**Background**

Makers of small assemblies load machines and move parts by hand in cells with little floor. They need a compact six-axis robot arm that stands on a table beside the machine. We expect to sell 600 a year. The control cabinet already exists and is not part of this job.

**Goals**

- Carry 8 kg at a reach of 711 mm, from the base's turning axis to the wrist centre. The load's centre may lie 100 mm ahead of the tool face and 50 mm off its axis. The arm must be able to hold this load at full stretch continuously.
- Turn at 280°/s or more at base and shoulder, 400°/s at elbow, forearm roll and wrist tilt, and 600°/s at the tool.
- Turn at least ±210° at the base, ±180° in forearm roll, ±120° in wrist tilt and ±300° at the tool.
- Hold its load at every axis when power fails.
- Keep a runaway shoulder or elbow from driving the arm into itself.
- Offer the user, on the forearm, 15 signal wires, a network port, a force sensor port and two air lines for 6 mm tube at 5.9 bar. No cable or hose may run outside the arm on the way there.

**Constraints**

- Table: four M12 bolts on a 160 mm square.
- Tools: four M5 screws and one 5 mm dowel on a 31.5 mm circle, centred on a 40 mm outside diameter.
- No part of the arm wider than 280 mm, so that it works between neighbouring machines.
- Mass at most 55 kg, for two people with a hoist.
- Supply: the cabinet's 200 V servo outputs, 2.5 kVA in all.
- Indoors, 5 to 40 °C, IP40.
- Cost to make, without cabinet: at most €9,000.

---

## What 8 kg at full stretch asks of each axis

The load weighs 78.5 N. I split the reach into a 100 mm shoulder offset, a 300 mm upper arm and a forearm 310 mm long and 30 mm above the elbow axis: 100 + 300 + √(310² + 30²) = 711 mm. The tool face lies 80 mm ahead of the wrist centre.

- Shoulder (J2): the load's centre is 0.80 m out, so 63 N m. About 21 kg of links, centred about 0.3 m out, add 62 N m. That makes about 125 N m, an estimate until the links are weighed.
- Elbow (J3): 78.5 × 0.50 = 39 N m, about 53 N m with the links.
- Forearm roll (J4) and wrist tilt (J5): √(180² + 50²) = 187 mm, so 15 N m.
- Tool (J6): 78.5 × 0.05 = 4 N m.

## Keeping six motors inside 280 mm

| Choice | Taken | Alternative | Why it loses |
|---|---|---|---|
| Shoulder drive | Motor beside the reducer, joined by a belt | Motor in line | The motor is 132 mm long. From the reducer's seat at 83 mm it would reach 215 mm; with 122 mm on the other side that is 337 mm |
| Shoulder, elbow, wrist | Fork with a bearing on both sides | One-sided joint | The cables would need a hollow drive; a fork leaves its far side free for them, and at the wrist for the J6 shaft |
| Tool motor | In the forearm, with belt and mitre gears | In line behind the flange | It adds 84 mm; J5 would hold 21 N m against 18 rated |
| Base drive | Hollow reducer, motor upright in a rear box | Motor under the reducer | It would block the cable path |

The belts of J1, J2 and J4 also adjust the ratios. The price of the wrist layout is that tilting J5 turns the J6 input, which the controller must cancel.

## Six drives, one pattern

Every axis has a 6000 rpm servo motor with brake and absolute encoder, a toothed belt, and a strain wave reducer with a crossed roller bearing. Each motor sits on a slotted plate that tensions its belt.

| Axis | Holds, N m | Rated / peak, N m | Gear set's peak limit | Motor | Belt × reducer | Speed |
|---|---|---|---|---|---|---|
| J1 | – | 150 / 300 | 395 | 1000 W | 42:35 × 81 | 331°/s |
| J2 | 125 | 170 / 330 | 395 | 750 W | 40:32 × 80 | 332°/s |
| J3 | 53 | 72 / 137 | 178 | 400 W | 1:1 × 80 | 450°/s |
| J4 | 15 | 17.9 / 50 | 58 | 100 W | 48:30 × 50 | 450°/s |
| J5 | 15 | 18 / 43 | 46 | 100 W | 1:1 × 80 | 450°/s |
| J6 | 4 | 11 / 18 | 23 | 100 W | 1:1 × 50 | 720°/s |

J1's ratio is 81 because its rigid ring is the output. J2 shows the sum (J1 is limited to less than its own): 2.39 N m × 1.25 × 80 × 0.7 efficiency is about 170 N m. Its brake, also 2.39 N m, holds 239 N m at the joint.

Four axes use stock gear sets in special housings. J4 needs a 30 mm bore and J5 a very short body, so both get special gear sets, whose limits above a type test must still confirm.

The upper arm is bolted to the J2 output with eight M8 screws on a 55 mm circle. At 14 kN each and a friction of 0.12 they carry 8 × 14,000 × 0.12 × 0.0275 = 370 N m, against 330 peak. A spigot centres each forked link on its reducer, and a diamond pin clocks it.

## Links: light, hollow and 600 a year

Motors and reducers weigh 19.3 kg, which leaves under 36 kg for all else. Iron links would use that up, so the links are aluminium.

The cost aim settles how they are made. Milling deep hollow links from solid wastes most of the block. Pressure dies are dear for 600 arms a year, and steel cores could not be drawn out of these closed shapes. Sand casting needs only patterns and core boxes.

| Pieces | Material | Process | What it asks of the shape |
|---|---|---|---|
| Base, turret, upper arm, elbow, forearm, wrist | Aluminium A356-T6 | Sand cast, milled, painted | Draft, openings for core prints, 2 mm of stock on milled faces |
| Side and elbow covers | ABS | Injection moulded | Walls of 2 to 3.3 mm, one direction of pull; socket openings lie across it and are cut afterwards |
| Lids | Steel DC01 | Laser-cut, coated | Flat, 1.5 mm |
| Motor, cable and socket plates | Steel S235 | Laser-cut, tapped where needed | Flat; one cable plate has a single bend |
| Pulleys | Aluminium 7075-T6 | Turned, grooves milled | One rim per pulley |
| Adapters, trunnions, cable sleeves | Aluminium 6061-T6 | Turned, drilled | Round, with pilots |
| Shafts, tool flange | Steel C45 | Turned; bearing seats on the shafts ground | Steps and keyways |
| Elbow stop dog | Steel 42CrMo4 | Laser-cut, drilled | Constant thickness |
| Gaskets | NBR, silicone | Die cut | Flat |

## One harness through four turning joints

The harness rises through a 32 mm sleeve in the J1 reducer and crosses J2 and J3 through hollow trunnions with bores of 71 and 61 mm. It passes J4 in a 26 mm sleeve. The sleeves keep it off the fast input shafts, and both ends of each sleeve and the outer ends of the trunnions are rounded to 4 mm.

Free length absorbs the twist: 672 mm round J1, and 385 mm at J4, where 200° comes to about 520° per metre. A steel plate in each large link takes the ties. A bonding wire earths each link that holds a motor. A battery board in the base keeps the encoders' turn counts.

The user's signal socket sits in the left forearm cover, the network and sensor sockets in the right one, and the air outlets on top.

## Stopping a runaway arm

J1, J4 and J6 travel more than a turn, so a simple fixed stop cannot serve them. J2 and J3 can strike the arm itself. Their software limits are −158/+65° and −61/+202°. Urethane meets them at −158.5/+65.7° and −61.6/+202.5°, with metal behind it. The useful range leaves the urethane only a few degrees of stroke.

## Building it and getting back in

1. Build motors, reducers and input shafts on the bench.
2. Fit the J1 reducer to the base and screw the turret down through its top opening, then close that with its lid.
3. Set the upper arm between the turret's cheeks. Push the reducer in from the left and the trunnion from the right.
4. Fit the elbow the same way, then the forearm and the wrist. Shims behind the mitre gears set their backlash.
5. Draw in the harness while the J1 motor is still out, then fit that motor and the base's bottom lid.
6. Fit the J5 and J6 motors, gaskets, covers and the base's top lid.

The belts of J2, J3 and J5 lie under the left covers, that of J6 under the right forearm cover. Replacing the harness means taking the J1 motor out again.

## Check against the brief

- **Reach:** met, 711 mm.
- **8 kg held continuously:** to be tested. Rated torque exceeds the estimated need at every axis; J4 and J5 have the least margin, about 18 against 15 N m.
- **Speeds:** met, 331°/s or more at base and shoulder (280 asked), 450°/s at J3 to J5 (400), 720°/s at the tool (600).
- **Ranges:** met, ±240°, ±200°, ±135° and ±360° against ±210°, ±180°, ±120° and ±300°.
- **Holding without power:** met by calculation; every brake exceeds its axis's load, at J4 and J5 by the least: 0.32 × 80 = 26 against 15 N m.
- **Runaway:** missed in some poses, otherwise to be tested. The stops guard each joint alone: at J2 −90° and J3 −61°, wrist straight, the tool face would lie 73 mm from the base's axis and 257 mm up, inside the turret's 93 mm radius. A monitor separate from the motion control must cut the drives in time, or the stops must close in. The urethane is sized for the drives' peak torque. In a full-speed crash with 8 kg the urethane bottoms out, and pads and gear set must then be inspected; whether the metal behind holds has still to be worked out.
- **User lines, nothing outside:** met; the life of the air hoses at J4, twisted and at 5.9 bar, is to be tested.
- **Table and tool patterns:** met. The flange's centre recess is 12 mm, so tools that centre on a larger recess do not fit.
- **Width:** met, 244 mm over the turret covers against 280.
- **Mass:** estimated at 49 kg against 55; the links have still to be weighed.
- **2.5 kVA:** to be tested. The motors' ratings add up to 2,450 W before losses, so not all can run at full rating at once; the controller must cap their sum.
- **IP40, 5 to 40 °C:** to be tested.
- **Cost:** not costed; a priced parts list must be set against the €9,000 before release. Sand castings, flat laser-cut plates and four stock gear sets serve it.

Two weak spots stay open: the harness loop at J2 bends on about 24 mm where 30 is advised, because the drum has no more room, and the air hoses twist hard at J4. The harness is therefore a wear part. It needs more room there, or cables and hoses rated for that bend and twist. It also holds the 200 V leads and all the earth wires, so a worn lead could make a link live after its earths have broken. Before release, tests must set the harness's life. The controller must then add up the travel of J1 to J4, the joints that the harness crosses. Because such lives scatter, once any of them has used half the tested life the controller must not start the drives again until a new harness is in and the count is set back. The cabinet already exists, so this limit has still to be put into its program and tested before release; until then nothing keeps the arm from running past its harness's life. Thick places in the castings may hide small voids, so the first ones go under X-ray.

design.py (build123d, millimetres) builds the pieces and their assembly, and ends with product, the parts list, where each made piece names the folder of its shop programs. Its other words: bodies: what moves as one, the first standing still; joins: how the copies of a body hold; joints: a tree, each at 0 in the pose drawn; couples: gears, screws, belts and cables; order: each copy with the way it comes from, and how far; show: about six seconds of the product at work; stands: false if it is held, hung or bolted down; mounted: what a wall, door or bench holds; yearly: how many are made in a year; spec: the ratings, loads, sizes and flows of such a product; drives: what moves each axis; tools: tool points with their payload; harnesses: wires and cables with their ends, holds and runs, cut to length. Part 1 of 5:

FILE: design.py
"""Six-axis industrial arm: 8 kg payload, 711 mm reach, a belt and a strain wave reducer on every axis.

Each link is drawn in its own frame: x forward, y to the left, z up. Side views are (x, z) pairs.
"""
import math
from collections import namedtuple
from functools import cache

from build123d import *


# ---- Axes
SHOULDER = (100, 472)
ELBOW = (0, 300)
ELBOW_RISE = 30
WRIST = (310, 0)
FLANGE_FACE = 80
POSE = {"J1": -60, "J2": 30, "J3": -25, "J4": 0, "J5": -30, "J6": 45}
TRAVEL = {"J1": (-240, 240), "J2": (-158, 65), "J3": (-61, 202), "J4": (-200, 200), "J5": (-135, 135), "J6": (-360, 360)}

# ---- Shop standards
DRAFT = 1.2
STOCK = 2
LEAD_IN = 0.5
EDGE_BREAK = 0.3  # a chamfer mill runs round the outer milled faces of the castings
RUNNING_GAP = 2  # between a link's machined floor and the standing housing of its reducer
END_FLOAT, SHAFT_FLOAT = 0.3, 0.15  # beside the sliding ring of a fork bearing, and of an input shaft
COVER_WALL, GLIDE_WALL = 2.5, 3.3  # the harness glides on the crown of the right arm cover
LID_T = 1.5
PLATE_T, PANEL_T = 3, 4
LUG_T = 0.8  # of a ring terminal
CABLE_MOUTH = 4  # radius of the edges that the harness glides on
BOARD_T, SPACER = 1.6, 4
PITCH = {3: 0.5, 4: 0.7, 5: 0.8, 6: 1, 8: 1.25, 12: 1.75}
CLEARANCE = {3: 3.4, 4: 4.5, 5: 5.5, 6: 6.6, 8: 9, 12: 13.5}
HEAD = {3: 5.5, 4: 7, 5: 8.5, 6: 10, 8: 13, 12: 18}  # ISO 4762
KEY = {3: 2.5, 4: 3, 5: 4, 6: 5, 8: 6, 12: 10}
KEYWAY = {8: (2, 1.2, 1), 12: (4, 2.5, 1.8), 14: (5, 3, 2.3), 15: (5, 3, 2.3), 19: (6, 3.5, 2.8)}  # DIN 6885 by shaft: width, depth in the shaft and in the hub

# ---- Base
FOOT, FOOT_T, FOOT_HOLES = 200, 20, 160
COLUMN_R, COLUMN_FOOT_R, COLUMN_TOP = 93, 89, 249
BASE_WALL, BASE_FLOOR = 8, 12
BOX_HALF, BOX_TOP, BOX_LID_FRONT = 86, 244, -122
BOX_REAR = -250
BOX_CREST = BOX_TOP + 3.5  # as cast, at the parting
NICHE_REAR, NICHE_TOP, NICHE_Y, DATUM_HALF = -122, 135, 64, 50
SIDE_BOSS_X, SIDE_BOSS_Z, SIDE_BOSS_D, SIDE_BOSS_Y = (30, -50), 151, 25, 96
SIDE_BOSS_THREAD = (8, 12)  # size and depth; blind, so that the base stays shut
SHELF_Z, SHELF_T, LIMIT_PAD_T = 208, 12, 26
J1_MOTOR_X, LEDGE_Z, LEDGE_Y = -151, 160, 44
J1_PLATE_SLOTS = [(x, y) for x in (0, -32) for y in (54, -54)]
PANEL_Z, PANEL = 82, (168, 140)
BOTTOM_LID_X, BOTTOM_LID = -182, (124, 130)

# ---- Turret
TURRET_FOOT, TURRET_TOP = 253, 392
TURRET_LOBE, TURRET_R, TURRET_WAIST_R = (15, 350), 76, 170
TURRET_FORK, TURRET_SEAM, TURRET_COVER_H = 73, 103, 19
TURRET_SCREW_R = 70
TURRET_WALL, BELLY_ROOM_R = 6, 68
J2_SEAT, J2_MOTOR = 83, (8, 345)

# ---- Upper arm
DRUM_R, DRUM_HALF = 76, 71
ARM_LOBE, ARM_R = (-21, 147), 61
ARM_FORK, ARM_SEAM, ARM_COVER_H, ARM_COVER_R = 70, 97, 14, 10.5
ARM_SCREW_R = 55.5
CREASE, BRIDGE, BRIDGE_R, BACK_LEAN = (39, 93), (-20, 120), 59, 1.3
SCOOP_R, SCOOP_LEAN = 130, 27
J3_SEAT, J3_MOTOR, J3_PLATE_SEAT = 79, (-24, 140), 82

# ---- Elbow housing
NOSE_R, NOSE_HALF, J4_SEAM = 64, 56, 90
ELBOW_R, ELBOW_HALF, ELBOW_REAR = 61, 68, -66
LAMP_X, PLUG_X = 0, (-22, -40)
LAMP_WALL = 6
J4_WALL, J4_SEAT, J4_PLATE_SEAT, J4_MOTOR_DROP = 44, 52, 25, 44
# Sections: x, half width, top, upper crease, lower crease, bottom.
ELBOW_ROWS = [(-68, 52, 85, 58, -27, -48), (-48, 54.5, 91, 60, -24, -48), (-25, 56, 93.5, 61, -16, -44), (20, 56, 94, 61, -1, -34), (93, 56, 94, 61, -1, -34)]
ELBOW_COVER_ROWS = [(-66, 52, 85, 58, -27, -48), (-79, 50, 77, 53, -27, -47), (-91, 47, 63, 43, -27, -45), (-101, 42, 45, 30, -26, -40), (-107, 33, 26, 16, -18, -28)]
NOSE_SEAM_X, NOSE_SEAM = 63, (2, 0.6)  # a fine groove round the nose: width and depth

# ---- Forearm and wrist
FOREARM_REAR, FOREARM_HALF, FORK_R, FORK_HALF = 92, 40, 47.5, 25.5
# Sections: x, half height at the sides, half height at the crown.
FOREARM_ROWS = [(89, 50, 64), (112, 50, 63), (150, 49.5, 57), (232, 48, 55), (262, 47.5, 49)]
GASKET_T, GASKET_GAP, COVER_FOOT, FOREARM_COVER_WALL = 1.2, 1, 7.5, 2
COVER_FILLET = FOREARM_COVER_WALL / 2  # in the inside corners of the forearm covers
# Sections: x, half height at the rim, y of the shoulder, half height of the face, y of the face. Two flat facets lead up to a hollow sweep.
FOREARM_COVER_ROWS = [(92, 50, 44.5, 31, 57), (150, 49.5, 52, 33, 68), (197, 48.5, 54, 39, 68), (244, 48, 53, 41, 60), (290, 47.5, 52.5, 42, 57),
                      (310, 47.5, 52.5, 42, 57)]
RECESS_X, RECESS_Y, STEP_LEAN = (197, 264), 48, 7
RECESS_Z = {1: 10, -1: 12.5}  # on the right it clears the J6 belt
FOREARM_SCREWS = [(352, 0), (307, 42), (307, -42), (227, 42), (227, -42), (106, 44.5), (106, -44.5)]
J5_SEAT, J5_TRUNNION_SEAT, J5_MOTOR, J6_MOTOR = 33, 35, (210, -10), (166, -10)
SOCKET_NOTCH = (24, 23)  # in the far wall, it clears an encoder's socket: width, and height above the motor's axis
AIR_BLOCK_X, AIR_BLOCK, AIR_SEAT = 148, (56, 40, 14), 53
AIR_PAD_X = (90, 200)  # the pad under the air block runs back into the rear wall, from which it is fed as it freezes
AIR_PORT_X, AIR_PORT_Y, AIR_PORT_Z, AIR_SCREW_X = 5, 10, 6, (-18, 18)
WRIST_R, WRIST_HALF = 47, 24
SNOUT_R, SNOUT = 33, (49.5, 76)
PAD_HALF, PAD_FRONT, PAD_TOP = 13, 42, 44
J6_SEAT, CARTRIDGE_SEAT, CARTRIDGE_D, CARTRIDGE_FLANGE, CARTRIDGE_PCD = 52, 40, 23, 39, 31
FLANGE_D, FLANGE_PCD, FLANGE_RECESS = 40, 31.5, 12

# ---- Bought drive units
# The reducers' housings are built to order. J1, J2, J3 and J6 hold stock gear sets: size 32 with bore 36, and rings of 110, 85 and 60.
# J4 and J5 hold special gear sets on the teeth and flexible bearing of size 20: J4 with a bore of 30, J5 with its rigid teeth cut in the housing.
Ring = namedtuple("Ring", "bore od width")  # of a ball bearing, a shaft seal or a washer
B688, B6900, B6902 = Ring(8, 16, 5), Ring(10, 22, 6), Ring(15, 28, 7)
B6801, B6802, B6804 = Ring(12, 21, 5), Ring(15, 24, 5), Ring(20, 32, 7)
B6807, B6814, B6816 = Ring(35, 47, 7), Ring(70, 90, 10), Ring(80, 100, 10)
J2_SEAL, J3_SEAL, J4_SEAL, J6_SEAL, WRIST_SEAL = Ring(20, 32, 5), Ring(15, 24, 5), Ring(90, 105, 6), Ring(FLANGE_D, 60, 5), Ring(12, 22, 4)
PLUG_WASHER = Ring(4.2, 7.9, 1)  # DIN 7603 A
J1_SEAL_D, SEAL_GRIP, STEEL_CASE_GRIP, LIP_PRELOAD = 180, 0.3, 0.15, 0.6
Bolts = namedtuple("Bolts", "pcd count size")
Input = namedtuple("Input", "recess lid_t seal_boss bolts seal bearing bearing_boss pilot cam_hub key")
Cup = namedtuple("Cup", "flange flange_t bolts body collar top length output spigot out_bolts dowel hub cup spline input")
CUP32 = Cup(flange=128, flange_t=8, bolts=Bolts(119, 12, 5), body=110, collar=128, top=8, length=52,
            output=80, spigot=35, out_bolts=Bolts(55, 8, 8), dowel=(6, 16), hub=18, cup=81, spline=14,
            input=Input(recess=90, lid_t=4, seal_boss=2.5, bolts=Bolts(99, 4, 4), seal=J2_SEAL, bearing=B6804, bearing_boss=39, pilot=B6802, cam_hub=22, key=18))
CUP25 = Cup(flange=100, flange_t=6, bolts=Bolts(93, 12, 4), body=85, collar=85, top=12, length=33,
            output=62, spigot=26, out_bolts=Bolts(42, 8, 6), dowel=(5, 12), hub=11, cup=63, spline=10,
            input=Input(recess=72, lid_t=3, seal_boss=0, bolts=Bolts(78, 4, 3), seal=J3_SEAL, bearing=B6902, bearing_boss=35, pilot=B6801, cam_hub=16, key=14))
CUP20 = Cup(flange=75, flange_t=3, bolts=Bolts(68, 8, 3), body=60, collar=75, top=6.5, length=16,
            output=44, spigot=18, out_bolts=Bolts(34, 8, 4), dowel=(4, 8), hub=8, cup=51, spline=6,
            input=Input(recess=58, lid_t=2.5, seal_boss=1, bolts=Bolts(64, 4, 3), seal=WRIST_SEAL, bearing=B6900, bearing_boss=27, pilot=B688, cam_hub=6.5, key=6))
CUP17 = Cup(flange=60, flange_t=14.5, bolts=Bolts(54, 4, 3), body=60, collar=60, top=14.5, length=3.5,
            output=36, spigot=26, out_bolts=Bolts(19, 6, 3), dowel=(3, 6), hub=7, cup=43, spline=5.5, input=None)
SPIGOT_H, OUTPUT_PROUD, DOWEL_PLAY, LID_PILOT, O_RING, O_RING_GROOVE = 4, 3.5, 0.03, 1.5, 1.5, (2.5, 1.2)
Hollow = namedtuple("Hollow", "flange flange_t bolts ring ring_t ring_bolts cup shaft bore shaft_ends spigot sleeve_bolts")
HOLLOW32 = Hollow(142, 26, Bolts(132, 12, 5), 115, 22, Bolts(100, 12, 5), 81, 45, 36, (-32, 45), 0, Bolts(58, 3, 3))
HOLLOW20 = Hollow(90, 22, Bolts(84, 12, 3), 75, 18, Bolts(62, 12, 3), 51, 35, 30, (0, 61), 60, Bolts(43, 3, 3))
Motor = namedtuple("Motor", "frame flange_t bolts pilot shaft shaft_l key stator brake encoder plate_t")
M1000 = Motor(80, 8, Bolts(90, 4, 5), 70, 19, 34, 25, 92, 30, 24, 5)
M750 = Motor(80, 8, Bolts(90, 4, 5), 70, 19, 31, 25, 78, 30, 24, 5)
M400 = Motor(60, 6, Bolts(70, 4, 4), 50, 14, 24, 18, 74, 26, 22, 4)
M100 = Motor(40, 6, Bolts(46, 2, 4), 30, 8, 19, 0, 50, 16, 18, 4)
GEAR_TEETH, GEAR_MODULE, GEAR_FACE, GEAR_BACK = 20, 1, 5, 20
GEAR_SHIM = Ring(8, 14, 0.5)  # DIN 988; the pack behind each gear is made up to between 0.1 and 0.9, in steps of 0.05, for a backlash of 0.05 to 0.1

# ---- Belt drives
# A pulley has two set screws in a hub beside the belt's track, or a well for the screw in its shaft's end.
Hub = namedtuple("Hub", "d length set_screw")
Well = namedtuple("Well", "d depth screw key in_rim")
Pulley = namedtuple("Pulley", "teeth pitch belt bore keyed hub well", defaults=[None, None])
J1_SMALL, J1_LARGE = Pulley(35, 5, 15, 19, True, Hub(37, 9, 5)), Pulley(42, 5, 15, 45, False, Hub(58, 9, 5))
J2_SMALL, J2_LARGE = Pulley(32, 5, 15, 19, True, Hub(37, 9, 5)), Pulley(40, 5, 15, 15, True, well=Well(22, 2.5, 6, 14, True))
J3_DRIVER, J3_DRIVEN = Pulley(24, 5, 10, 14, True, Hub(29, 7.5, 4)), Pulley(24, 5, 10, 12, True, well=Well(19, 3.5, 5, 8, True))
J4_SMALL, J4_LARGE = Pulley(30, 3, 6, 8, False, Hub(18, 6.5, 3)), Pulley(48, 3, 6, 35, False, Hub(44, 6.5, 3))
WRIST_PULLEY = Pulley(24, 3, 6, 8, False, Hub(26, 5, 3))  # its hub is also its rim
WRIST_DRIVEN = Pulley(24, 3, 6, 8, True, well=Well(13, 2, 3, 6, False))  # the belts are set to pull on its shaft with 67 N at J5 and 45 N at J6
Tooth = namedtuple("Tooth", "cord depth root_r tip_r back")
HTD, FLANK = {5: Tooth(0.57, 2.2, 1.6, 0.48, 1.7), 3: Tooth(0.38, 1.3, 0.92, 0.3, 1.2)}, 7  # ISO 13050, H5M and H3M
RIM, RIM_T, FLAT, GROOVE_STEP = 2.5, 1.5, 0.5, 0.2
SET_SCREW_L, SET_SCREW_ANGLES = {3: 4, 4: 5, 5: 6}, (0, 90)
END_WASHER = {3: Ring(3.2, 12, 0.8), 5: Ring(5.3, 15, 1.2), 6: Ring(6.4, 18, 1.6)}
END_SCREW_L = {3: 8, 5: 12, 6: 12}
J1_BELT_Z, J4_BELT_X = 185, 35.5
J2_SLOTS, J3_SLOTS, SMALL_SLOTS = Bolts(101, 4, 5), Bolts(79, 4, 4), Bolts(53, 2, 4)

# ---- Stops: the joint angles at which the urethane pads first touch, and the pads' sizes
J2_TOUCH, J3_TOUCH = (-158.5, 65.7), (-61.6, 202.5)
STOP_PAD, PAD_STUD = (25, 6), (5, 6)
BUFFER, BUFFER_SCREWS, BUFFER_FLOOR = (40, 80, 12), [(0, 25), (0, -25)], 4
WEDGE, WEDGE_SEAT, WEDGE_FLOOR = (40, 142), 398, 7
PEDESTAL_X, PEDESTAL_Y = (-22, 10), 58.5
WEDGE_SCREWS, WEDGE_DOWELS = [(-12, 65), (-12, -65)], [(2, 65), (2, -65)]
WEDGE_DOWEL, BLOCK_DOWEL, PIN_OVERSIZE = (8, 14), (8, 24), 0.02  # p6 where they are pressed
STOP_T, BLOCK, BLOCK_SCREW_X, BLOCK_SEAT = 12, (32, 16), 10.5, 83
DOG_ANGLE, DOG_SEAT, DOG_FOOT_T, DOG_TIP = -49, 53, 6, 95
DOG_TOE, DOG_BACK, DOG_FACE, DOG_HEEL = -15, -3, 9, 21  # across the dog; its face meets the cushion
CUSHION, CUSHION_SINK = (24, STOP_T, 8), 3.5

# ---- Zero positions: a pin goes through the right cheek into the link at J2, J3 and J5; a gauge with two pins bridges the seam at J1 and J4
ZERO_PIN = 4
J2_ZERO, J3_ZERO, J5_ZERO = (65, 0), (53, -60), (38, 135)  # radius and angle
J1_ZERO_Z, J4_ZERO_X, J4_ZERO_LEAN = (236, 261), (80, 97), 28

# ---- Cable plates: screw holes, and the ends of the bar that the harness is tied to
CablePlate = namedtuple("CablePlate", "screws bar")
CHEEK_PLATE = CablePlate([(-14, 20), (14, 20)], [(-20, 0), (20, 0)])
CHEEK_EARTH = (0, 34)
FOREARM_PLATE = CablePlate([(2, -27), (14, -27)], [(7, 0), (19, 3)])
Bracket = namedtuple("Bracket", "pitch skew root post width angle")
ELBOW_PLATE, POST_BEND = Bracket(9, 30, -16.5, 54, 10, 20), 3

LEFT, RIGHT, FRONT, REAR, DOWN = Rot(-90, 0, 0), Rot(90, 0, 0), Rot(0, 90, 0), Rot(0, -90, 0), Rot(180, 0, 0)
ORIGIN = (0, 0)
ON_FACE = (Align.CENTER, Align.CENTER, Align.MIN)


# ==== Bearing fits: the ring that turns against its load is pressed, N6 in a housing or k6 on a shaft; the other slides, G6 or g6.
def housing_fit(bearing):
    return bearing.od - 0.03


def shaft_fit(bearing):
    return bearing.bore + (0.009 if bearing.bore <= 10 else 0.01)


def housing_slide(bearing):
    return bearing.od + (0.012 if bearing.od < 40 else 0.02)


def shaft_slide(bearing):
    return bearing.bore - 0.02


# ==== Places
def left(point, y):
    return Pos(point[0], y, point[1]) * LEFT


def right(point, y):
    return Pos(point[0], -y, point[1]) * RIGHT


def up(z):
    return Pos(0, 0, z)


def spin(angle):
    return Rot(0, 0, angle)


def side(y):
    return Plane.XZ.offset(-y)


def polar(centre, radius, angle):
    return centre[0] + radius * math.cos(math.radians(angle)), centre[1] + radius * math.sin(math.radians(angle))


def radial(centre, radius, angle, y):
    """A place on a drum, looking outward."""
    x, z = polar(centre, radius, angle)
    return Pos(x, y, z) * Rot(0, 90 - angle, 0)


def swung(centre, angle):
    """The frame of the next link, at a joint angle."""
    return Pos(centre[0], 0, centre[1]) * Rot(0, -angle, 0)


def heading(a, b):
    return math.degrees(math.atan2(b[1] - a[1], b[0] - a[0]))


def ring(at, bolts, start=None):
    """Places on a bolt circle, the first half a step from x."""
    start = 180 / bolts.count if start is None else start
    return [at * spin(start + 360 * k / bolts.count) * Pos(bolts.pcd / 2, 0) for k in range(bolts.count)]


def spread(at, points):
    return [at * Pos(*point) for point in points]


def corners(x, y):
    return [(x, y), (x, -y), (-x, y), (-x, -y)]


def lobe_screws(a, b, radius, rise=0):
    """A cover screw on each side of both lobes; the lower pair may stand higher."""
    return [polar(centre, radius, heading(a, b) + turn) for centre in (polar(a, rise, heading(a, b)), b) for turn in (90, -90)]


TURRET_SCREWS = lobe_screws(TURRET_LOBE, SHOULDER, TURRET_SCREW_R)
ARM_SCREWS = lobe_screws(ARM_LOBE, ELBOW, ARM_SCREW_R, 11)

# ==== Machined features; the z of each place points at the tool
DRILL_POINT, JIG_DRILL_POINT = 140, 118
Facing = namedtuple("Facing", "at length width height", defaults=[4])
Seat = namedtuple("Seat", "at d height fit", defaults=[False])  # from its floor up; a fit has a lead-in
Pocket = namedtuple("Pocket", "at length width radius height")
Spots = namedtuple("Spots", "places d height")
Drilled = namedtuple("Drilled", "places d depth point", defaults=[DRILL_POINT])
Reamed = namedtuple("Reamed", "places d depth point", defaults=[DRILL_POINT])
Tapped = namedtuple("Tapped", "places d depth")


def pilot_hole(hole):
    """Diameter and depth of the drill that goes first."""
    if isinstance(hole, Tapped):
        return round(hole.d - PITCH[hole.d], 1), hole.depth + 2 * PITCH[hole.d]
    if isinstance(hole, Reamed):
        return hole.d - 0.15, hole.depth + (0 if hole.point == JIG_DRILL_POINT else 1)  # the jig reams to the bottom
    return hole.d, hole.depth


def boss(places, d, height, mode=Mode.ADD):
    with Locations(places):
        Cylinder(d / 2, height, align=ON_FACE, mode=mode)


def bore(places, d, height):
    boss(places, d, height, Mode.SUBTRACT)


def turned(profile):
    """A body of revolution from (diameter, z) corners."""
    with BuildPart() as body:
        with BuildSketch(Plane.XZ):
            Polygon(*[(d / 2, z) for d, z in profile], align=None)
        revolve(axis=Axis.Z)
    return body.part


def machine(features):
    """Cuts faces, seats and holes into the part being built."""
    holes = []
    for cut in features:
        if isinstance(cut, Facing):
            with Locations(cut.at):
                Box(cut.length, cut.width, cut.height, align=ON_FACE, mode=Mode.SUBTRACT)
        elif isinstance(cut, Pocket):
            extrude(cut.at * rounded(cut.length, cut.width, cut.radius), cut.height, mode=Mode.SUBTRACT)
        elif isinstance(cut, Spots):
            bore(cut.places, cut.d, cut.height)
        elif isinstance(cut, Seat):
            mouth = [(cut.d, cut.height - LEAD_IN), (cut.d + 2 * LEAD_IN, cut.height)] if cut.fit else [(cut.d, cut.height)]
            add(cut.at * turned([(0, 0), (cut.d, 0), *mouth, (0, cut.height)]), mode=Mode.SUBTRACT)
        else:
            d, depth = pilot_hole(cut)
            point = d / 2 / math.tan(math.radians(getattr(cut, "point", DRILL_POINT) / 2))
            step = [(d, -z) for z in sorted({cut.depth, depth})] if d != cut.d else []
            tool = turned([(0, 1), (cut.d, 1), (cut.d, -cut.depth), *step, (0, -depth - point)])
            holes += [at * tool for at in cut.places]
    if holes:
        add(holes, mode=Mode.SUBTRACT)


def dowel_place(at, cup):
    """Between two screws of a reducer's output."""
    return at * Pos(-cup.out_bolts.pcd / 2, 0)


def output_seat(cup, y, web):
    """Where a link is bolted to its reducer. The bore for the spigot is cut from the right, in one set-up with the seat of the fork bearing."""
    inside = right(ORIGIN, web - y)
    return [Seat(left(ORIGIN, y + OUTPUT_PROUD - RUNNING_GAP), cup.body + 3, 6), Seat(left(ORIGIN, y), cup.output + 1, 3),
            Seat(right(ORIGIN, -y - 3.5), cup.spigot, web + 4.5, True),
            Drilled(ring(left(ORIGIN, y), cup.out_bolts), CLEARANCE[cup.out_bolts.size], web + 2), Reamed([dowel_place(inside, cup)], cup.dowel[0], web + 1)]


# ==== Sketches and drafted bodies
def rounded(length, width, radius, centre=(0, 0)):
    with BuildSketch() as outline:
        with Locations(centre):
            RectangleRounded(length, width, radius)
    return outline.sketch


def disc(centre, radius):
    with BuildSketch() as outline:
        with Locations(centre):
            Circle(radius)
    return outline.sketch


def outline_of(*points, radius=0):
    """A closed outline; a third number on a point is the radius of the arc that leads to it."""
    with BuildSketch() as outline:
        with BuildLine():
            for a, b in zip(points, [*points[1:], points[0]]):
                RadiusArc(a[:2], b[:2], b[2]) if len(b) > 2 else Line(a[:2], b)
        make_face()
        if radius:
            fillet(outline.vertices(), radius)
    return outline.sketch


def lobes(a, b, radius_a, radius_b, waists):
    """Two round lobes joined by hollow flanks; waists are the radii of the rear and the front flank."""
    span, along, touch = math.dist(a, b), heading(a, b), []
    for way, waist in zip((1, -1), waists):
        to_a, to_b = radius_a + waist, radius_b + waist
        centre = polar(a, to_a, along + way * math.degrees(math.acos((to_a**2 + span**2 - to_b**2) / (2 * to_a * span))))
        touch.append((polar(a, radius_a, heading(a, centre)), polar(b, radius_b, heading(b, centre))))
    (rear_a, rear_b), (front_a, front_b) = touch
    with BuildSketch() as outline:
        with BuildLine():
            ThreePointArc(rear_a, polar(a, -radius_a, along), front_a)
            RadiusArc(front_a, front_b, waists[1])
            ThreePointArc(front_b, polar(b, radius_b, along), rear_b)
            RadiusArc(rear_b, rear_a, waists[0])
        make_face()
    return outline.sketch


def turret_outline(grow=0, belly=0):
    return lobes(TURRET_LOBE, SHOULDER, TURRET_R + grow + belly, TURRET_R + grow, (TURRET_WAIST_R - grow,) * 2)


def arm_outline(grow=0):
    return lobes(ARM_LOBE, ELBOW, ARM_R + grow, ARM_R + grow, (2500 - grow, 1000 - grow))


def lean(length, angle=DRAFT):
    return length * math.tan(math.radians(angle))


def slab(outline, y0, y1, taper=0):
    """A side view drawn out from y0 to y1."""
    with BuildPart() as body:
        extrude(Plane.XZ * outline, abs(y1 - y0), taper=taper)
        if y1 > y0:
            mirror(about=Plane.XZ, mode=Mode.REPLACE)
    return Pos(0, y0, 0) * body.part


def parted(outline, half, taper=DRAFT):
    """A side view drawn out to both sides of the parting plane, with draft."""
    with BuildPart() as body:
        add([slab(outline, 0, half, taper), slab(outline, 0, -half, taper)])
    return body.part


def stud(at, d, height):
    """A cast boss with draft; at is the middle of its top face."""
    return at * turned([(0, 0), (d, 0), (d + 2 * lean(height, 2), -height), (0, -height)])


def cheek_room(outline, screws, floor, mouth, pads=()):
    """The room behind a side cover, less the screw bosses; it runs on past the mouth as a core print."""
    way = math.copysign(1, mouth)
    with BuildPart() as room:
        add(slab(outline, floor, mouth + 25 * way))
        fillet(room.faces().sort_by(Axis.Y)[0 if way > 0 else -1].edges(), 3)
        add([slab(disc(point, 4.5), floor - way, mouth + 5 * way) for point in screws], mode=Mode.SUBTRACT)
        add(list(pads), mode=Mode.SUBTRACT)
    return room.part


# ==== Base
PANEL_AT = Location(Plane((BOX_REAR, 0, PANEL_Z), (0, -1, 0), (-1, 0, 0)))
PANEL_SCREWS = [*corners(76, 62), (76, 0), (-76, 0)]
TOP_LID = (BOX_LID_FRONT - BOX_REAR - 2, 2 * BOX_HALF - 4)
TOP_LID_AT, TOP_LID_SCREWS = Pos((BOX_LID_FRONT + BOX_REAR) / 2, 0, BOX_TOP), [*corners(55, 76), (0, 76), (0, -76)]
BOTTOM_LID_AT, BOTTOM_LID_SCREWS = Pos(BOTTOM_LID_X, 0, 4.5) * DOWN, corners(53, 56)
J1_MOTOR_AT = Pos(J1_MOTOR_X, 0, LEDGE_Z)
BATTERY_AT, BATTERY_BOARD, BATTERY_SCREWS = Pos(-215, 0, LEDGE_Z) * spin(90), (120, 34), [(54, 0), (-54, 0)]
CELL_AT, CELL_PEGS = (-45, 0), [(2.75, 6), (49.25, -6)]
BASE_PLATE_AT, BASE_EARTH_AT = Pos(-20, 42, 18) * spin(180), Pos(-212, -39, 14) * DOWN
BASE_PLATE_SEATS = spread(BASE_PLATE_AT, CHEEK_PLATE.screws)
# A cap screw M12 in either hole meets the rib on the turret's front, where the sweep of J1 is to be limited
J1_LIMIT_HOLES = [Pos(*polar(ORIGIN, 104, angle), BOX_TOP + 1) for angle in (140, -140)]


def bolt_niches(wall=0):
    """Room for a key over the rear floor bolts."""
    outline = rounded(200 + 2 * wall, 200 + 2 * wall, 12 + wall, (NICHE_REAR + 98, NICHE_TOP - 98))
    return [slab(outline, way * (BOX_HALF + 1), way * (NICHE_Y - wall), 6) for way in (1, -1)]


def datum_pad():
    """The pad on the foot's front; its cast bevels break the edges of the milled face."""
    rear, front, bevel = FOOT / 2 - 17, FOOT / 2 + 3, 3.5
    with BuildPart() as pad:
        add(parted(outline_of((rear, -6), (front, -6), (front, FOOT_T - bevel), (front - bevel, FOOT_T), (rear, FOOT_T)), DATUM_HALF))
        with BuildSketch() as plan:
            Rectangle(2 * front + 2, 2 * DATUM_HALF + 2)
            chamfer(plan.vertices(), bevel + 2)
        extrude(amount=2 * FOOT_T, both=True, mode=Mode.INTERSECT)
    return pad.part


@cache
def base_skin():
    with BuildPart() as base:
        add(turned([(0, -6), (2 * COLUMN_FOOT_R + 12, -6), (2 * COLUMN_FOOT_R + 12, FOOT_T - 1), (2 * COLUMN_FOOT_R, FOOT_T + 4),
                    (2 * COLUMN_R, COLUMN_TOP + 6), (0, COLUMN_TOP + 6)]))
        fillet(base.edges().filter_by_position(Axis.Z, FOOT_T + 3, FOOT_T + 5), 4)
        with BuildSketch(mode=Mode.PRIVATE) as side_boss:
            with Locations((sum(SIDE_BOSS_X) / 2, SIDE_BOSS_Z)):
                SlotCenterToCenter(SIDE_BOSS_X[0] - SIDE_BOSS_X[1], SIDE_BOSS_D + 5)
        add([slab(side_boss.sketch, way * 56, way * (SIDE_BOSS_Y + STOCK), 4) for way in (1, -1)])
        fillet(base.edges(Select.NEW), 3)
        with BuildPart():
            add(parted(outline_of((BOX_REAR - 2.5, -7), (0, -7), (0, BOX_CREST), (BOX_REAR - 2.5, BOX_CREST)), BOX_HALF))
            add(bolt_niches(), mode=Mode.SUBTRACT)
        add(parted(rounded(FOOT + 2, FOOT_T + 8, 3, (-1, FOOT_T / 2 - 1.8)), FOOT / 2))
        add(datum_pad())
        add(slab(rounded(50, 40, 5, (0, 187)), -84, -95, 4))  # pad for the rating plate
        add(parted(rounded(600, COLUMN_TOP + 8, 5, (0, COLUMN_TOP / 2)), FOOT / 2 + 5), mode=Mode.INTERSECT)
    return base.part


@cache
def base_prints():
    """Core prints at the column's top and the three openings of the rear box."""
    return [Pos(0, 0, COLUMN_TOP - 10) * turned([(0, 0), (160, 0), (160, 10 + STOCK), (200, 10 + STOCK), (200, 40), (0, 40)]),
            slab(rounded(100, 50, 3, (TOP_LID_AT.position.X, BOX_TOP + 10)), -66, 66),
            slab(rounded(50, 112, 3, (BOX_REAR - 10, PANEL_Z)), -66, 66),
            slab(rounded(30, PANEL[1] + 8, 2, (BOX_REAR - 15, PANEL_Z)), -BOX_HALF - 8, BOX_HALF + 8),  # forms the connector plate's seat
            slab(rounded(90, 50, 3, (BOTTOM_LID_X, -8)), -46, 46),
            slab(rounded(120, 40, 3, (0, -15)), -60, 60)]  # relieves the middle of the foot


def corner_pockets():
    """Core out the two corners between the column and the rear box, up to the pads of the J1 limit holes"""
    with BuildPart() as pockets:
        with BuildSketch(Plane.XY.offset(J1_LIMIT_HOLES[0].position.Z - LIMIT_PAD_T)) as plan:
            with Locations((-75, 55), (-75, -55)):
                Rectangle(60, 42)
            Circle(COLUMN_R - 1, mode=Mode.SUBTRACT)
            fillet(plan.vertices(), 5)
        extrude(amount=-30)
        fillet(pockets.edges().group_by(Axis.Z)[-1], 4)
    return pockets.part


@cache
def base_room():
    inner, half = 2 * (COLUMN_FOOT_R - BASE_WALL), BOX_HALF - BASE_WALL
    under = SHELF_Z - SHELF_T
    with BuildPart() as room:
        add(slab(outline_of((BOX_REAR + 10, BASE_FLOOR), (-10, BASE_FLOOR), (-10, under), (-92, under), (-92, BOX_TOP - 9), (BOX_REAR + 10, BOX_TOP - 9),
                            radius=5), -half, half))
        fillet(room.faces().filter_by(Axis.Y).edges(), 4)
        add(corner_pockets())
        add(bolt_niches(BASE_WALL - 1), mode=Mode.SUBTRACT)
        add(turned([(0, BASE_FLOOR), (inner - 8, BASE_FLOOR), (inner, BASE_FLOOR + 4), (inner + 6, under - 4), (inner - 2, under), (112, under), (112, SHELF_Z + STOCK),
                    (136, SHELF_Z + STOCK), (136, SHELF_Z + 6), (154, SHELF_Z + 6), (160, SHELF_Z + 9), (160, COLUMN_TOP), (0, COLUMN_TOP)]))
        ledge = rounded(132, 14, 3, (-181, LEDGE_Z + STOCK - 7))
        add([slab(ledge, way * LEDGE_Y, way * BOX_HALF) for way in (1, -1)], mode=Mode.SUBTRACT)
        add([stud(at * up(STOCK), 10, 9) for at in BASE_PLATE_SEATS], mode=Mode.SUBTRACT)
        add(base_prints())
        x, y, z = BASE_EARTH_AT.position
        add(slab(rounded(14, 12, 2, (x, z + 3)), y + 7, -BOX_HALF), mode=Mode.SUBTRACT)  # earth point over the bottom opening
    return room.part


FOOT_BOLTS = spread(up(FOOT_T - 1), corners(FOOT_HOLES / 2, FOOT_HOLES / 2))
TOOLING_POINTS = [Pos(x, y, 5) * DOWN for x, y in ((0, 45), (0, -45), (-48, 0))]  # hold the casting on the mill
BASE_FIRST_HOLES = [Drilled(TOOLING_POINTS, 6.6, 9)]
DATUM_FACE = Facing(Pos(FOOT / 2, 0, FOOT_T / 2) * FRONT, 26, 2 * DATUM_HALF + 10, 3)
SIDE_FACES = [Facing(place((-10, SIDE_BOSS_Z), SIDE_BOSS_Y), 115, 28, STOCK) for place in (left, right)]
BOLT_POCKETS = [Pocket(place((-FOOT_HOLES / 2, FOOT_T + 7), NICHE_Y + 3), 38, 16, 6, FOOT / 2 - NICHE_Y - 2) for place in (left, right)]
LIMIT_SPOTS = Spots(J1_LIMIT_HOLES, 20, STOCK + 1)
BASE_CUTS = [
    Facing(Pos(-75, 0, 0) * DOWN, 370, 210),
    Pocket(BOTTOM_LID_AT, BOTTOM_LID[0] + 2, BOTTOM_LID[1] + 2, 11, 4.5),
    Tapped(spread(BOTTOM_LID_AT, BOTTOM_LID_SCREWS), 4, 9),
    Reamed(spread(DOWN, [(80, 52), (-80, -52)]), 8, 8),
    Facing(up(COLUMN_TOP), 200, 200),
    Facing(TOP_LID_AT * Pos(-5, 0), TOP_LID[0] + 12, 180),
    Seat(up(COLUMN_TOP - 4), J1_SEAL_D, 4, True),
    Seat(up(SHELF_Z), HOLLOW32.flange, 6, True),
    Tapped(ring(up(SHELF_Z), HOLLOW32.bolts), 5, 14),
    Pocket(Pos(TOP_LID_AT.position.X, 0, LEDGE_Z), 98, 128, 11, STOCK + 1),
    Tapped(spread(J1_MOTOR_AT, J1_PLATE_SLOTS), 5, 14),
    Tapped(spread(BATTERY_AT, BATTERY_SCREWS), 3, 8),
    Tapped(spread(TOP_LID_AT, TOP_LID_SCREWS), 4, 13),
    Spots(BASE_PLATE_SEATS, LIMIT_SPOTS.d, STOCK + 1),
    LIMIT_SPOTS,
    Tapped(BASE_PLATE_SEATS, 4, 9),
    Spots([BASE_EARTH_AT], 22, 10),
    Tapped([BASE_EARTH_AT], 4, 11),
    Tapped(J1_LIMIT_HOLES, 12, 17),
    Reamed([right((0, J1_ZERO_Z[0]), COLUMN_R)], ZERO_PIN, 6),
    Spots(FOOT_BOLTS[:2], 28, 4),
    *BOLT_POCKETS,
    *[Tapped([place((x, SIDE_BOSS_Z), SIDE_BOSS_Y) for x in SIDE_BOSS_X], *SIDE_BOSS_THREAD) for place in (left, right)],
    Drilled([at * up(1 - FOOT_T) * DOWN for at in FOOT_BOLTS], CLEARANCE[12], FOOT_T + 2),
    Tapped(spread(PANEL_AT, PANEL_SCREWS), 4, 8),
]


def make_base():
    with BuildPart() as base:
        add(base_skin())
        add(base_room(), mode=Mode.SUBTRACT)
        machine([*BASE_FIRST_HOLES, DATUM_FACE, *SIDE_FACES, *BASE_CUTS])
    return base.part


# ==== Turret
J1_OUTPUT_Z = SHELF_Z + HOLLOW32.flange_t + HOLLOW32.ring_t
TURRET_FLOOR = J1_OUTPUT_Z + 10
TURRET_LID_R, TURRET_LID_FRONT, TURRET_LID_HALF = 67, 58, PEDESTAL_Y - 1.5
TURRET_LID_SCREWS = [polar(ORIGIN, 61, angle) for angle in (40, -40, 140, -140)]
TURRET_PLATE_AT = right((38, 404), 84) * spin(50)
TURRET_SEATS = spread(TURRET_PLATE_AT, [*CHEEK_PLATE.screws, CHEEK_EARTH])
# The pads lie square to the front and to the back of the upper arm's neck.
J2_PAD_AT = swung(SHOULDER, J2_TOUCH[0]) * Pos(CREASE[0] + STOP_PAD[1], 58.5, 106) * REAR
J2_BUFFER_AT = swung(SHOULDER, J2_TOUCH[1]) * Pos(-DRUM_R - 1, 0, 0) * Rot(0, -BACK_LEAN, 0) * Pos(-BUFFER[2], 0, 69.5) * FRONT
WEDGE_AT = up(WEDGE_SEAT)
J2_TRUNNION = Bolts(100, 6, 5)


def turret_barrel(grow=0):
    """Side view of the body between the cheeks."""
    return outline_of((-110, 240), (100 + grow, 240), (100 + grow, 333), (TURRET_LID_FRONT + grow, TURRET_TOP + grow, -80), (-110, TURRET_TOP + grow))


@cache
def turret_skin():
    with BuildPart() as turret:
        for way in (1, -1):
            loft([side(0) * turret_outline(2.2, 5), side(way * (TURRET_SEAM + STOCK)) * turret_outline()], ruled=True)
        with BuildSketch(Plane.XZ.rotated((0, 0, 180))):
            add(outline_of((0, TURRET_FOOT - 5), (COLUMN_R, TURRET_FOOT - 5), (COLUMN_R, 356), (72, TURRET_TOP, -45), (0, TURRET_TOP)))
        revolve(axis=Axis.Z)
        fillet([edge for edge in turret.edges(Select.NEW) if edge.center().Z < TURRET_LOBE[1]], 6)
        add(parted(rounded(60, 92, 6, (-46, 324)), 72))  # squared back
        with BuildPart() as rib:  # zero mark
            add(parted(outline_of((70, TURRET_FOOT - 15), (100, TURRET_FOOT - 15), (100, 272), (95, 286), (95, 334), (70, 334), radius=9), 20))
            fillet(rib.faces().filter_by(Axis.Y).edges(), 5)
        with BuildPart(mode=Mode.SUBTRACT):
            add(slab(turret_outline(20), -TURRET_FORK, TURRET_FORK))
            add(slab(turret_barrel(), -TURRET_FORK, TURRET_FORK), mode=Mode.SUBTRACT)
        extrude(J2_PAD_AT * rounded(34, 31, 3, (-3, 1.5)), -30)  # lug of the forward stop
        pedestal = rounded(PEDESTAL_X[1] - PEDESTAL_X[0], 12, 1, (sum(PEDESTAL_X) / 2, WEDGE_SEAT + STOCK - 6))  # under each end of the stop wedge
        add([slab(pedestal, way * PEDESTAL_Y, way * (TURRET_FORK + 1)) for way in (1, -1)])
        add(slab(disc((103, 400), 13), TURRET_FORK, TURRET_FORK + 12, 10))
        add(parted(rounded(500, 500, 5, (0, TURRET_FOOT + 246)), TURRET_SEAM + 10), mode=Mode.INTERSECT)
    return turret.part


@cache
def turret_prints():
    return [turned([(0, TURRET_FOOT - 30), (70, TURRET_FOOT - 30), (70, TURRET_FLOOR + 5), (0, TURRET_FLOOR + 5)]),
            turned([(0, TURRET_TOP - 25), (110, TURRET_TOP - 25), (110, TURRET_TOP + 20), (0, TURRET_TOP + 20)])]


@cache
def turret_room():
    inner, half = COLUMN_R - TURRET_WALL, TURRET_FORK - TURRET_WALL
    with BuildPart() as room:
        with BuildSketch(Plane.XZ):
            add(outline_of((0, TURRET_FLOOR + 1), (inner - 4, TURRET_FLOOR + 1), (inner, TURRET_FLOOR + 5, -4), (inner, 354), (68, TURRET_TOP - 7, -39),
                           (0, TURRET_TOP - 7)))
        revolve(axis=Axis.Z)
        add(slab(turret_barrel(-TURRET_WALL), -half, half), mode=Mode.INTERSECT)
        with BuildPart() as belly:  # cores out the corners between the barrel's front and the cheeks
            add(slab(disc(TURRET_LOBE, BELLY_ROOM_R) & turret_barrel(-TURRET_WALL - 2), -half, half))
            fillet(belly.faces().filter_by(Axis.Y).edges(), 4)
            split(bisect_by=Plane.YZ.offset(TURRET_LOBE[0]))
        add(cheek_room(turret_outline(-TURRET_WALL + 1), TURRET_SCREWS, J2_SEAT + STOCK, TURRET_SEAM))
        pads = [stud(right(SHOULDER, J2_SEAT + STOCK), 114, 7), *[stud(at * up(STOCK), 11, 8) for at in TURRET_SEATS]]
        add(cheek_room(turret_outline(-TURRET_WALL + 1), TURRET_SCREWS, -TURRET_FORK - 7, -TURRET_SEAM, pads))
        add(slab(rounded(M750.frame + 5, M750.frame + 5, 13, J2_MOTOR), -45, J2_SEAT + 5))
        add(slab(rounded(76, 88, 28, (14, 327)), -J2_SEAT - 5, -50))  # window for the harness and the motor's plugs
        add(slab(disc(SHOULDER, CUP32.body / 2 - STOCK), TURRET_FORK, J2_SEAT + 5))
        add(slab(disc(SHOULDER, B6816.bore / 2), -J2_SEAT - 5, -TURRET_FORK))
        add(turret_prints())
    return room.part


J2_FAR_SEAT = Seat(right(SHOULDER, TURRET_FORK - 1), B6816.bore + 4, J2_SEAT - TURRET_FORK + 1, True)
TURRET_CUTS = [
    Facing(up(TURRET_FOOT) * DOWN, 215, 200),
    Seat(up(J1_OUTPUT_Z) * DOWN, HOLLOW32.ring, J1_OUTPUT_Z - TURRET_FOOT, True),
    Drilled(ring(up(J1_OUTPUT_Z) * DOWN, HOLLOW32.ring_bolts), CLEARANCE[5], 12),
    *[Facing(place((58, 411), TURRET_SEAM), 250, 290) for place in (left, right)],
    *[Tapped([place(point, TURRET_SEAM) for point in TURRET_SCREWS], 4, 9) for place in (left, right)],
    Seat(left(SHOULDER, J2_SEAT), CUP32.flange + 1, STOCK + 1),
    Seat(left(SHOULDER, TURRET_FORK - 1), CUP32.body, J2_SEAT - TURRET_FORK + 1, True),
    Tapped(ring(left(SHOULDER, J2_SEAT), CUP32.bolts), 5, 12),
    Seat(left(J2_MOTOR, J2_SEAT), 121, STOCK + 3),
    Tapped(ring(left(J2_MOTOR, J2_SEAT), J2_SLOTS, 0), 5, 7),
    Seat(right(SHOULDER, J2_SEAT), 118, STOCK + 1),
    J2_FAR_SEAT,
    Tapped(ring(right(SHOULDER, J2_SEAT), J2_TRUNNION), 5, 12),
    Spots(TURRET_SEATS, 14, STOCK + 1),
    Tapped(TURRET_SEATS, 4, 7.5),
    Spots(ring(up(TURRET_FLOOR), HOLLOW32.ring_bolts), 9.5, 2),
    Tapped(spread(up(TURRET_TOP), TURRET_LID_SCREWS), 4, 11),
    Pocket(WEDGE_AT * Pos(sum(PEDESTAL_X) / 2, 0), PEDESTAL_X[1] - PEDESTAL_X[0] + 22, WEDGE[1] + 2, 11, STOCK + 1),
    Tapped(spread(WEDGE_AT, WEDGE_SCREWS), 6, 16),
    Reamed(spread(WEDGE_AT, WEDGE_DOWELS), WEDGE_DOWEL[0], WEDGE_DOWEL[1] / 2),
    Tapped([left((-66, 293), 72)], 4, 7),
    Tapped([J2_PAD_AT], PAD_STUD[0], PAD_STUD[1] + 2),
    Reamed([right(polar(SHOULDER, *J2_ZERO), TURRET_FORK + 7)], ZERO_PIN, 8),
    Reamed([right((0, J1_ZERO_Z[1]), COLUMN_R)], ZERO_PIN, 6),
    Drilled([Pos(SHOULDER[0] + TURRET_R + 0.5, TURRET_FORK + 6, SHOULDER[1]) * FRONT], 4, 2, JIG_DRILL_POINT),  # zero mark
]


def make_turret():
    with BuildPart() as turret:
        add(turret_skin())
        add(turret_room(), mode=Mode.SUBTRACT)
        machine(TURRET_CUTS)
    return turret.part


# ==== Upper arm
J2_OUTPUT_Y, J2_WEB = J2_SEAT - CUP32.length, 12
J3_MOTOR_AT = left(J3_MOTOR, J3_PLATE_SEAT) * spin(-SCOOP_LEAN)
ARM_PLATE_AT = right((4, 205), 81) * spin(90)
ARM_SEATS = spread(ARM_PLATE_AT, [*CHEEK_PLATE.screws, CHEEK_EARTH])
ARM_GATE = Facing(Pos(-DRUM_R - 2, 0, 0) * REAR, 24, 24, 10)
J3_TRUNNION, J3_TRUNNION_AT = Bolts(87, 6, 4), right(ELBOW, J3_SEAT) * spin(30)  # the harness passes between two screw heads
J2_STOP_BOLT_AT = Pos(-77.7, 60, 68) * REAR  # lands on the wedge if the buffer is crushed
J2_LIMIT_HOLE = radial(ORIGIN, DRUM_R, -78, 50)  # for a dog, 16 across and 22 high, that meets the turret where the range of J2 is to be narrowed
J3_PAD_AT = swung(ELBOW, J3_TOUCH[1]) * Pos(J4_SEAM - 15, 0, ELBOW_RISE + NOSE_R + STOP_PAD[1]) * DOWN
# The J3 stop block lies inside the left cheek, with its x along the dog that meets its cushion
STOP_BLOCK_AT = left(ELBOW, ARM_FORK - STOP_T) * spin(-DOG_ANGLE - J3_TOUCH[0])
CUSHION_SEAT = DOG_TIP - CUSHION[0] / 2 + 0.5, DOG_FACE + CUSHION[2]
BLOCK_MIDDLE, BLOCK_SCREWS = Pos(CUSHION_SEAT[0], CUSHION_SEAT[1] + BLOCK[1] / 2, STOP_T), [(-BLOCK_SCREW_X, 0), (BLOCK_SCREW_X, 0)]
BLOCK_PAD_AT = STOP_BLOCK_AT * BLOCK_MIDDLE * up(BLOCK_SEAT - ARM_FORK)
STOP_BLOCK_SEATS = spread(BLOCK_PAD_AT, BLOCK_SCREWS)


def arm_body(grow=0):
    """Side view of the drum, the neck and the bridge."""
    drum, bridge, front = DRUM_R + grow, BRIDGE_R + grow, CREASE[0] + grow
    return outline_of(polar(ORIGIN, drum, 180), (*polar(ORIGIN, drum, -70), -drum), (*polar(ORIGIN, drum, 35), -drum), (front, CREASE[1], 150),
                      (front, BRIDGE[1]), (*polar(BRIDGE, bridge, 90), -bridge), (*polar(BRIDGE, bridge, 180), -bridge))


def scoop(grow=0):
    """The hollow in the bridge that the forearm folds into."""
    at = Pos(CREASE[0] + 1, 0, CREASE[1] + 5) * Rot(0, -SCOOP_LEAN, 0) * Pos(SCOOP_R, 0, -4 - 3 * grow)
    return at * turned([(0, 0), (2 * (SCOOP_R + grow), 0), (2 * (SCOOP_R + grow), 130), (0, 130)])


@cache
def arm_skin():
    with BuildPart() as arm:
        add(parted(arm_body(1), DRUM_HALF))
        fillet([face.edges().sort_by_distance((CREASE[0], 0, CREASE[1] - 25))[0] for face in arm.faces().filter_by(Axis.Y)], 4)  # the neck's front edges
        add(scoop(), mode=Mode.SUBTRACT)
        add([slab(arm_outline(1), way * ARM_FORK, way * (ARM_SEAM + STOCK), 2) for way in (1, -1)])
        add([stud(ARM_GATE.at * up(STOCK), 18, 5), stud(J3_PAD_AT, STOP_PAD[0] + 1, 7)])
        bore([J3_PAD_AT], STOP_PAD[0] + 20, 5)
    return arm.part

@cache
def arm_room():
    half = ARM_FORK - 6
    with BuildPart() as room:
        add([slab(arm_body(-5), -half, half), slab(arm_body(-5) & arm_outline(-6), -half - 4, half + 4)])
        add([scoop(4.5), stud(J2_STOP_BOLT_AT * up(-12) * DOWN, 18, 10), stud(J2_LIMIT_HOLE * up(-15) * DOWN, 18, 13)], mode=Mode.SUBTRACT)
        add(slab(disc(ORIGIN, CUP32.body / 2 + 8), J2_OUTPUT_Y - J2_WEB - 1, DRUM_HALF), mode=Mode.SUBTRACT)
        add(slab(disc(ORIGIN, B6816.od / 2 + 8), -DRUM_HALF, 15 - DRUM_HALF), mode=Mode.SUBTRACT)
        add(slab(disc(ORIGIN, B6816.od / 2 - 4), -DRUM_HALF - 25, 0))
        add(left(ORIGIN, 0) * turned([(0, 0), (30, 0), (30, J2_OUTPUT_Y + 3), (CUP32.body + 4, J2_OUTPUT_Y + 3), (CUP32.body + 4, DRUM_HALF + 25), (0, DRUM_HALF + 25)]))
        pads = [stud(left(ELBOW, J3_SEAT + STOCK), CUP25.flange - 1, 6), stud(J3_MOTOR_AT * up(STOCK), 91, 9), stud(BLOCK_PAD_AT * up(1), 40, 9)]
        add(cheek_room(arm_outline(-4.5), ARM_SCREWS, ARM_FORK + 7, ARM_SEAM, pads))
        pads = [stud(right(ELBOW, J3_SEAT + STOCK), 97, 6), *[stud(at * up(STOCK), 11, 8) for at in ARM_SEATS]]
        add(cheek_room(arm_outline(-4.5), ARM_SCREWS, -ARM_FORK - 6, -ARM_SEAM, pads))
        add(slab(disc(J3_MOTOR, M400.frame / 2 + 4), half - 5, ARM_SEAM))
        extrude(J3_MOTOR_AT * up(-M400.flange_t - 3.5) * rounded(M400.frame + 4, M400.frame + 4, 9), 18)
        add(slab(rounded(84, 68, 28, (-15, 133)), -ARM_SEAM, 5 - half))  # window for the harness and the motor's plugs
        add(slab(disc(ELBOW, CUP25.body / 2 - STOCK), ARM_FORK, ARM_SEAM))
        add(slab(disc(ELBOW, B6814.bore / 2), -ARM_SEAM, -ARM_FORK))
    return room.part


J3_FAR_SEAT = Seat(right(ELBOW, ARM_FORK - 1), B6814.bore + 4, J3_SEAT - ARM_FORK + 1, True)
ARM_CUTS = [
    *[Facing(place((-10, 224), ARM_SEAM), 160, 290) for place in (left, right)],
    *[Tapped([place(point, ARM_SEAM) for point in ARM_SCREWS], 4, 9) for place in (left, right)],
    *output_seat(CUP32, J2_OUTPUT_Y, J2_WEB),
    Seat(left(ELBOW, J3_SEAT), CUP25.flange + 1, STOCK + 1),
    Seat(left(ELBOW, ARM_FORK - 1), CUP25.body, J3_SEAT - ARM_FORK + 1, True),
    Tapped(ring(left(ELBOW, J3_SEAT), CUP25.bolts), 4, 11),
    Seat(J3_MOTOR_AT, 95, STOCK + 1),
    Tapped(ring(J3_MOTOR_AT, J3_SLOTS, 0), 4, 8.5),
    Seat(right(ORIGIN, DRUM_HALF - B6816.width), housing_fit(B6816), B6816.width, True),
    Spots(ring(right(ORIGIN, J2_WEB - J2_OUTPUT_Y), CUP32.out_bolts), 16, 2),
    Seat(right(ELBOW, J3_SEAT), 100, STOCK + 1),
    J3_FAR_SEAT,
    Tapped(ring(J3_TRUNNION_AT, J3_TRUNNION), 4, 11),
    Spots(ARM_SEATS, 16, STOCK + 1),
    Tapped(ARM_SEATS, 4, 7.5),
    Drilled([Pos(ARM_R + 1, ARM_FORK + 6, ELBOW[1]) * FRONT], 4, 2, JIG_DRILL_POINT),  # zero mark
    Reamed([right(polar(ORIGIN, *J2_ZERO), DRUM_HALF), right(polar(ELBOW, *J3_ZERO), ARM_FORK + 6)], ZERO_PIN, 8),
    Tapped([J2_STOP_BOLT_AT], 6, 14),
    Spots(STOP_BLOCK_SEATS, 12, 2),
    Drilled(STOP_BLOCK_SEATS, CLEARANCE[6], BLOCK_SEAT - ARM_FORK + 1),
    Reamed([BLOCK_PAD_AT * up(1)], BLOCK_DOWEL[0], BLOCK_SEAT - ARM_FORK + 2),
    Tapped([J3_PAD_AT], PAD_STUD[0], PAD_STUD[1] + 2),
    Tapped([J2_LIMIT_HOLE], 8, 14),
]


def make_upper_arm():
    with BuildPart() as arm:
        add(arm_skin())
        add(arm_room(), mode=Mode.SUBTRACT)
        machine([ARM_GATE, *ARM_CUTS])
    return arm.part


# ==== Elbow housing
J3_OUTPUT_Y, J3_WEB = J3_SEAT - CUP25.length, 7
J4_AXIS = Pos(0, 0, ELBOW_RISE) * FRONT
J4_MOTOR_AT = Pos(J4_PLATE_SEAT - M100.plate_t, 0, ELBOW_RISE - J4_MOTOR_DROP) * FRONT
ELBOW_COVER_SCREWS = [Pos(ELBOW_REAR, way * y, z) * REAR * spin(way * out) for y, z, out in ((30, 69, 33), (38, -30, 140)) for way in (1, -1)]
LAMP_AT = Pos(LAMP_X, 0, ELBOW_RISE + NOSE_R - 1)
TOP_PLUGS = [Pos(x, 0, ELBOW_RISE + NOSE_R - drop) for x, drop in zip(PLUG_X, (1.2, 3))]
ELBOW_BOSS_AT, ELBOW_EARTH_AT = Pos(-63, 2, 73) * REAR, Pos(-54, -40, 43) * REAR * spin(-90)
ELBOW_PLATE_AT, ELBOW_PLATE_SEATS = ELBOW_BOSS_AT * spin(ELBOW_PLATE.skew), ring(ELBOW_BOSS_AT, Bolts(ELBOW_PLATE.pitch, 2, 4))
STRIP_R, STRIP_Y, STRIP_WIDTH, STRIP_ARC, STRIP_HOLES, STRIP_NOTCH = ELBOW_R + 0.25, 62.5, 10, (-28, 58), (-20, 50), 3
DRUM_PLUG_AT = radial(ORIGIN, STRIP_R, 64, STRIP_Y)
DOG_AT = left(ORIGIN, ELBOW_HALF - STOP_T) * spin(-DOG_ANGLE)
DOG_SCREWS = [Pos(x, (DOG_FACE + y) / 2, STOP_T / 2) * FRONT for x, y in ((DOG_SEAT + DOG_FOOT_T, DOG_HEEL), (DOG_TIP, DOG_BACK))]
DOG_NOTCH = Pocket(DOG_AT * Pos(DOG_SEAT + 7, (DOG_TOE + DOG_HEEL) / 2), 14, DOG_HEEL - DOG_TOE + 0.3, 3.5, STOP_T)


def elbow_section(row, wall=0):
    """Flat sides between a crowned top and bottom."""
    x, half, top, upper, lower, bottom = row
    half, top, bottom, upper, lower = half - wall, top - wall, bottom + wall, upper - wall / 3, lower + wall / 3
    with BuildSketch(Plane.YZ.offset(x)) as section:
        with BuildLine():
            ThreePointArc((half, upper), (0, top), (-half, upper))
            Line((-half, upper), (-half, lower))
            ThreePointArc((-half, lower), (0, bottom), (half, lower))
            Line((half, lower), (half, upper))
        make_face()
        fillet(section.vertices(), 12 - wall)
    return section.sketch


@cache
def elbow_skin():
    with BuildPart() as elbow:
        *rear, nose = ELBOW_ROWS
        seam = [elbow_section((NOSE_SEAM_X + k * NOSE_SEAM[0] / 2, *nose[1:]), 0 if k else NOSE_SEAM[1]) for k in (-1, 0, 1)]
        loft([*[elbow_section(row) for row in rear], *seam, elbow_section(nose)], ruled=True)
        add(parted(rounded(J4_SEAM - ELBOW_REAR + 4.5, 300, 5, ((J4_SEAM + ELBOW_REAR + 0.7) / 2, 0)), ELBOW_HALF), mode=Mode.INTERSECT)
        add(LEFT * turned([(0, -ELBOW_HALF), (2 * ELBOW_R, -ELBOW_HALF), (2 * (ELBOW_R + lean(ELBOW_HALF)), 0), (2 * ELBOW_R, ELBOW_HALF), (0, ELBOW_HALF)]))
    return elbow.part


@cache
def elbow_prints():
    well = HOLLOW20.flange + 6
    with BuildPart() as mouth:
        extrude(elbow_section(ELBOW_ROWS[0], 5), 25, dir=(-1, 0, 0))
    return [J4_AXIS * turned([(0, J4_WALL - 5), (52, J4_WALL - 5), (52, J4_SEAT + STOCK), (well - 6, J4_SEAT + STOCK), (well, J4_SEAT + 5),
                              (well, J4_SEAM + 28), (0, J4_SEAM + 28)]), mouth.part]


@cache
def elbow_room():
    web = J3_OUTPUT_Y - J3_WEB - 1
    with BuildPart() as room:
        loft([elbow_section(row, 5) for row in ELBOW_ROWS], ruled=True)
        add(slab(disc(ORIGIN, ELBOW_R - 5), 14 - ELBOW_HALF, web))
        split(bisect_by=Plane.YZ.offset(J4_WALL - 1), keep=Keep.BOTTOM)
        add(slab(disc(ORIGIN, CUP25.body / 2 + 8), web, ELBOW_HALF), mode=Mode.SUBTRACT)
        add([stud(at * up(M100.plate_t - STOCK) * DOWN, 12, 24) for at in ring(J4_MOTOR_AT, SMALL_SLOTS)], mode=Mode.SUBTRACT)
        extrude(ELBOW_BOSS_AT * up(STOCK) * rounded(24, 19, 4.5, (7, 0)), -14, mode=Mode.SUBTRACT)
        extrude(ELBOW_EARTH_AT * up(STOCK) * rounded(28, 11, 5, (8.5, 0)), -16, mode=Mode.SUBTRACT)
        add(stud(LAMP_AT * up(-LAMP_WALL) * DOWN, 19, 4), mode=Mode.SUBTRACT)
        add([at * turned([(0, 5), (11, 5), (11, -12), (0, -17)]) for at in ELBOW_COVER_SCREWS], mode=Mode.SUBTRACT)
        add(slab(disc(ORIGIN, B6814.od / 2 - 3), -ELBOW_HALF - 25, -45))
        add(left(ORIGIN, 0) * turned([(0, 0), (22, 0), (22, J3_OUTPUT_Y + 3), (CUP25.body + 4, J3_OUTPUT_Y + 3), (CUP25.body + 4, ELBOW_HALF + 25),
                                      (0, ELBOW_HALF + 25)]))
        add(elbow_prints())
    return room.part


ELBOW_CUTS = [
    Facing(J4_AXIS * up(J4_SEAM), 140, 125),
    Seat(J4_AXIS * up(J4_SEAM - 5), J4_SEAL.od, 5, True),
    Seat(J4_AXIS * up(J4_SEAT), HOLLOW20.ring, STOCK, True),
    Drilled(ring(J4_AXIS * up(J4_SEAT), HOLLOW20.ring_bolts), CLEARANCE[3], 10),
    Facing(Pos(ELBOW_REAR, 0, 20) * REAR, 150, 120),
    Tapped(ELBOW_COVER_SCREWS, 4, 9),
    Spots(ring(J4_AXIS * up(J4_WALL) * DOWN, HOLLOW20.ring_bolts), 9, 2),
    Spots(ring(J4_MOTOR_AT * up(M100.plate_t) * DOWN, SMALL_SLOTS), 16, STOCK + 1),
    Tapped(ring(J4_MOTOR_AT * up(M100.plate_t) * DOWN, SMALL_SLOTS), 4, 9),
    *output_seat(CUP25, J3_OUTPUT_Y, J3_WEB),
    Seat(right(ORIGIN, ELBOW_HALF - B6814.width), housing_fit(B6814), B6814.width, True),
    Spots(ring(right(ORIGIN, J3_WEB - J3_OUTPUT_Y), CUP25.out_bolts), 11, 2),
    Spots(ELBOW_PLATE_SEATS, 14, STOCK + 1),
    Tapped(ELBOW_PLATE_SEATS, 4, 7),
    Spots([LAMP_AT], 18, 2),
    Drilled([LAMP_AT], 12.2, LAMP_WALL + 1),
    Spots([ELBOW_EARTH_AT], 12, STOCK + 1),
    Tapped([ELBOW_EARTH_AT], 4, 9),
    Spots(TOP_PLUGS, 12, 3),
    Tapped(TOP_PLUGS, 4, 7),
    Tapped([*[radial(ORIGIN, STRIP_R, angle, STRIP_Y) for angle in STRIP_HOLES], DRUM_PLUG_AT], 4, 7),
    DOG_NOTCH,
    Tapped([DOG_AT * at * up(DOG_SEAT - at.position.X) for at in DOG_SCREWS], 6, 15),
    Reamed([right(polar(ORIGIN, *J3_ZERO), ELBOW_HALF)], ZERO_PIN, 6),
    Reamed([Pos(J4_ZERO_X[0], 0, ELBOW_RISE) * Rot(J4_ZERO_LEAN, 0, 0) * up(NOSE_R)], ZERO_PIN, 5, JIG_DRILL_POINT),
]
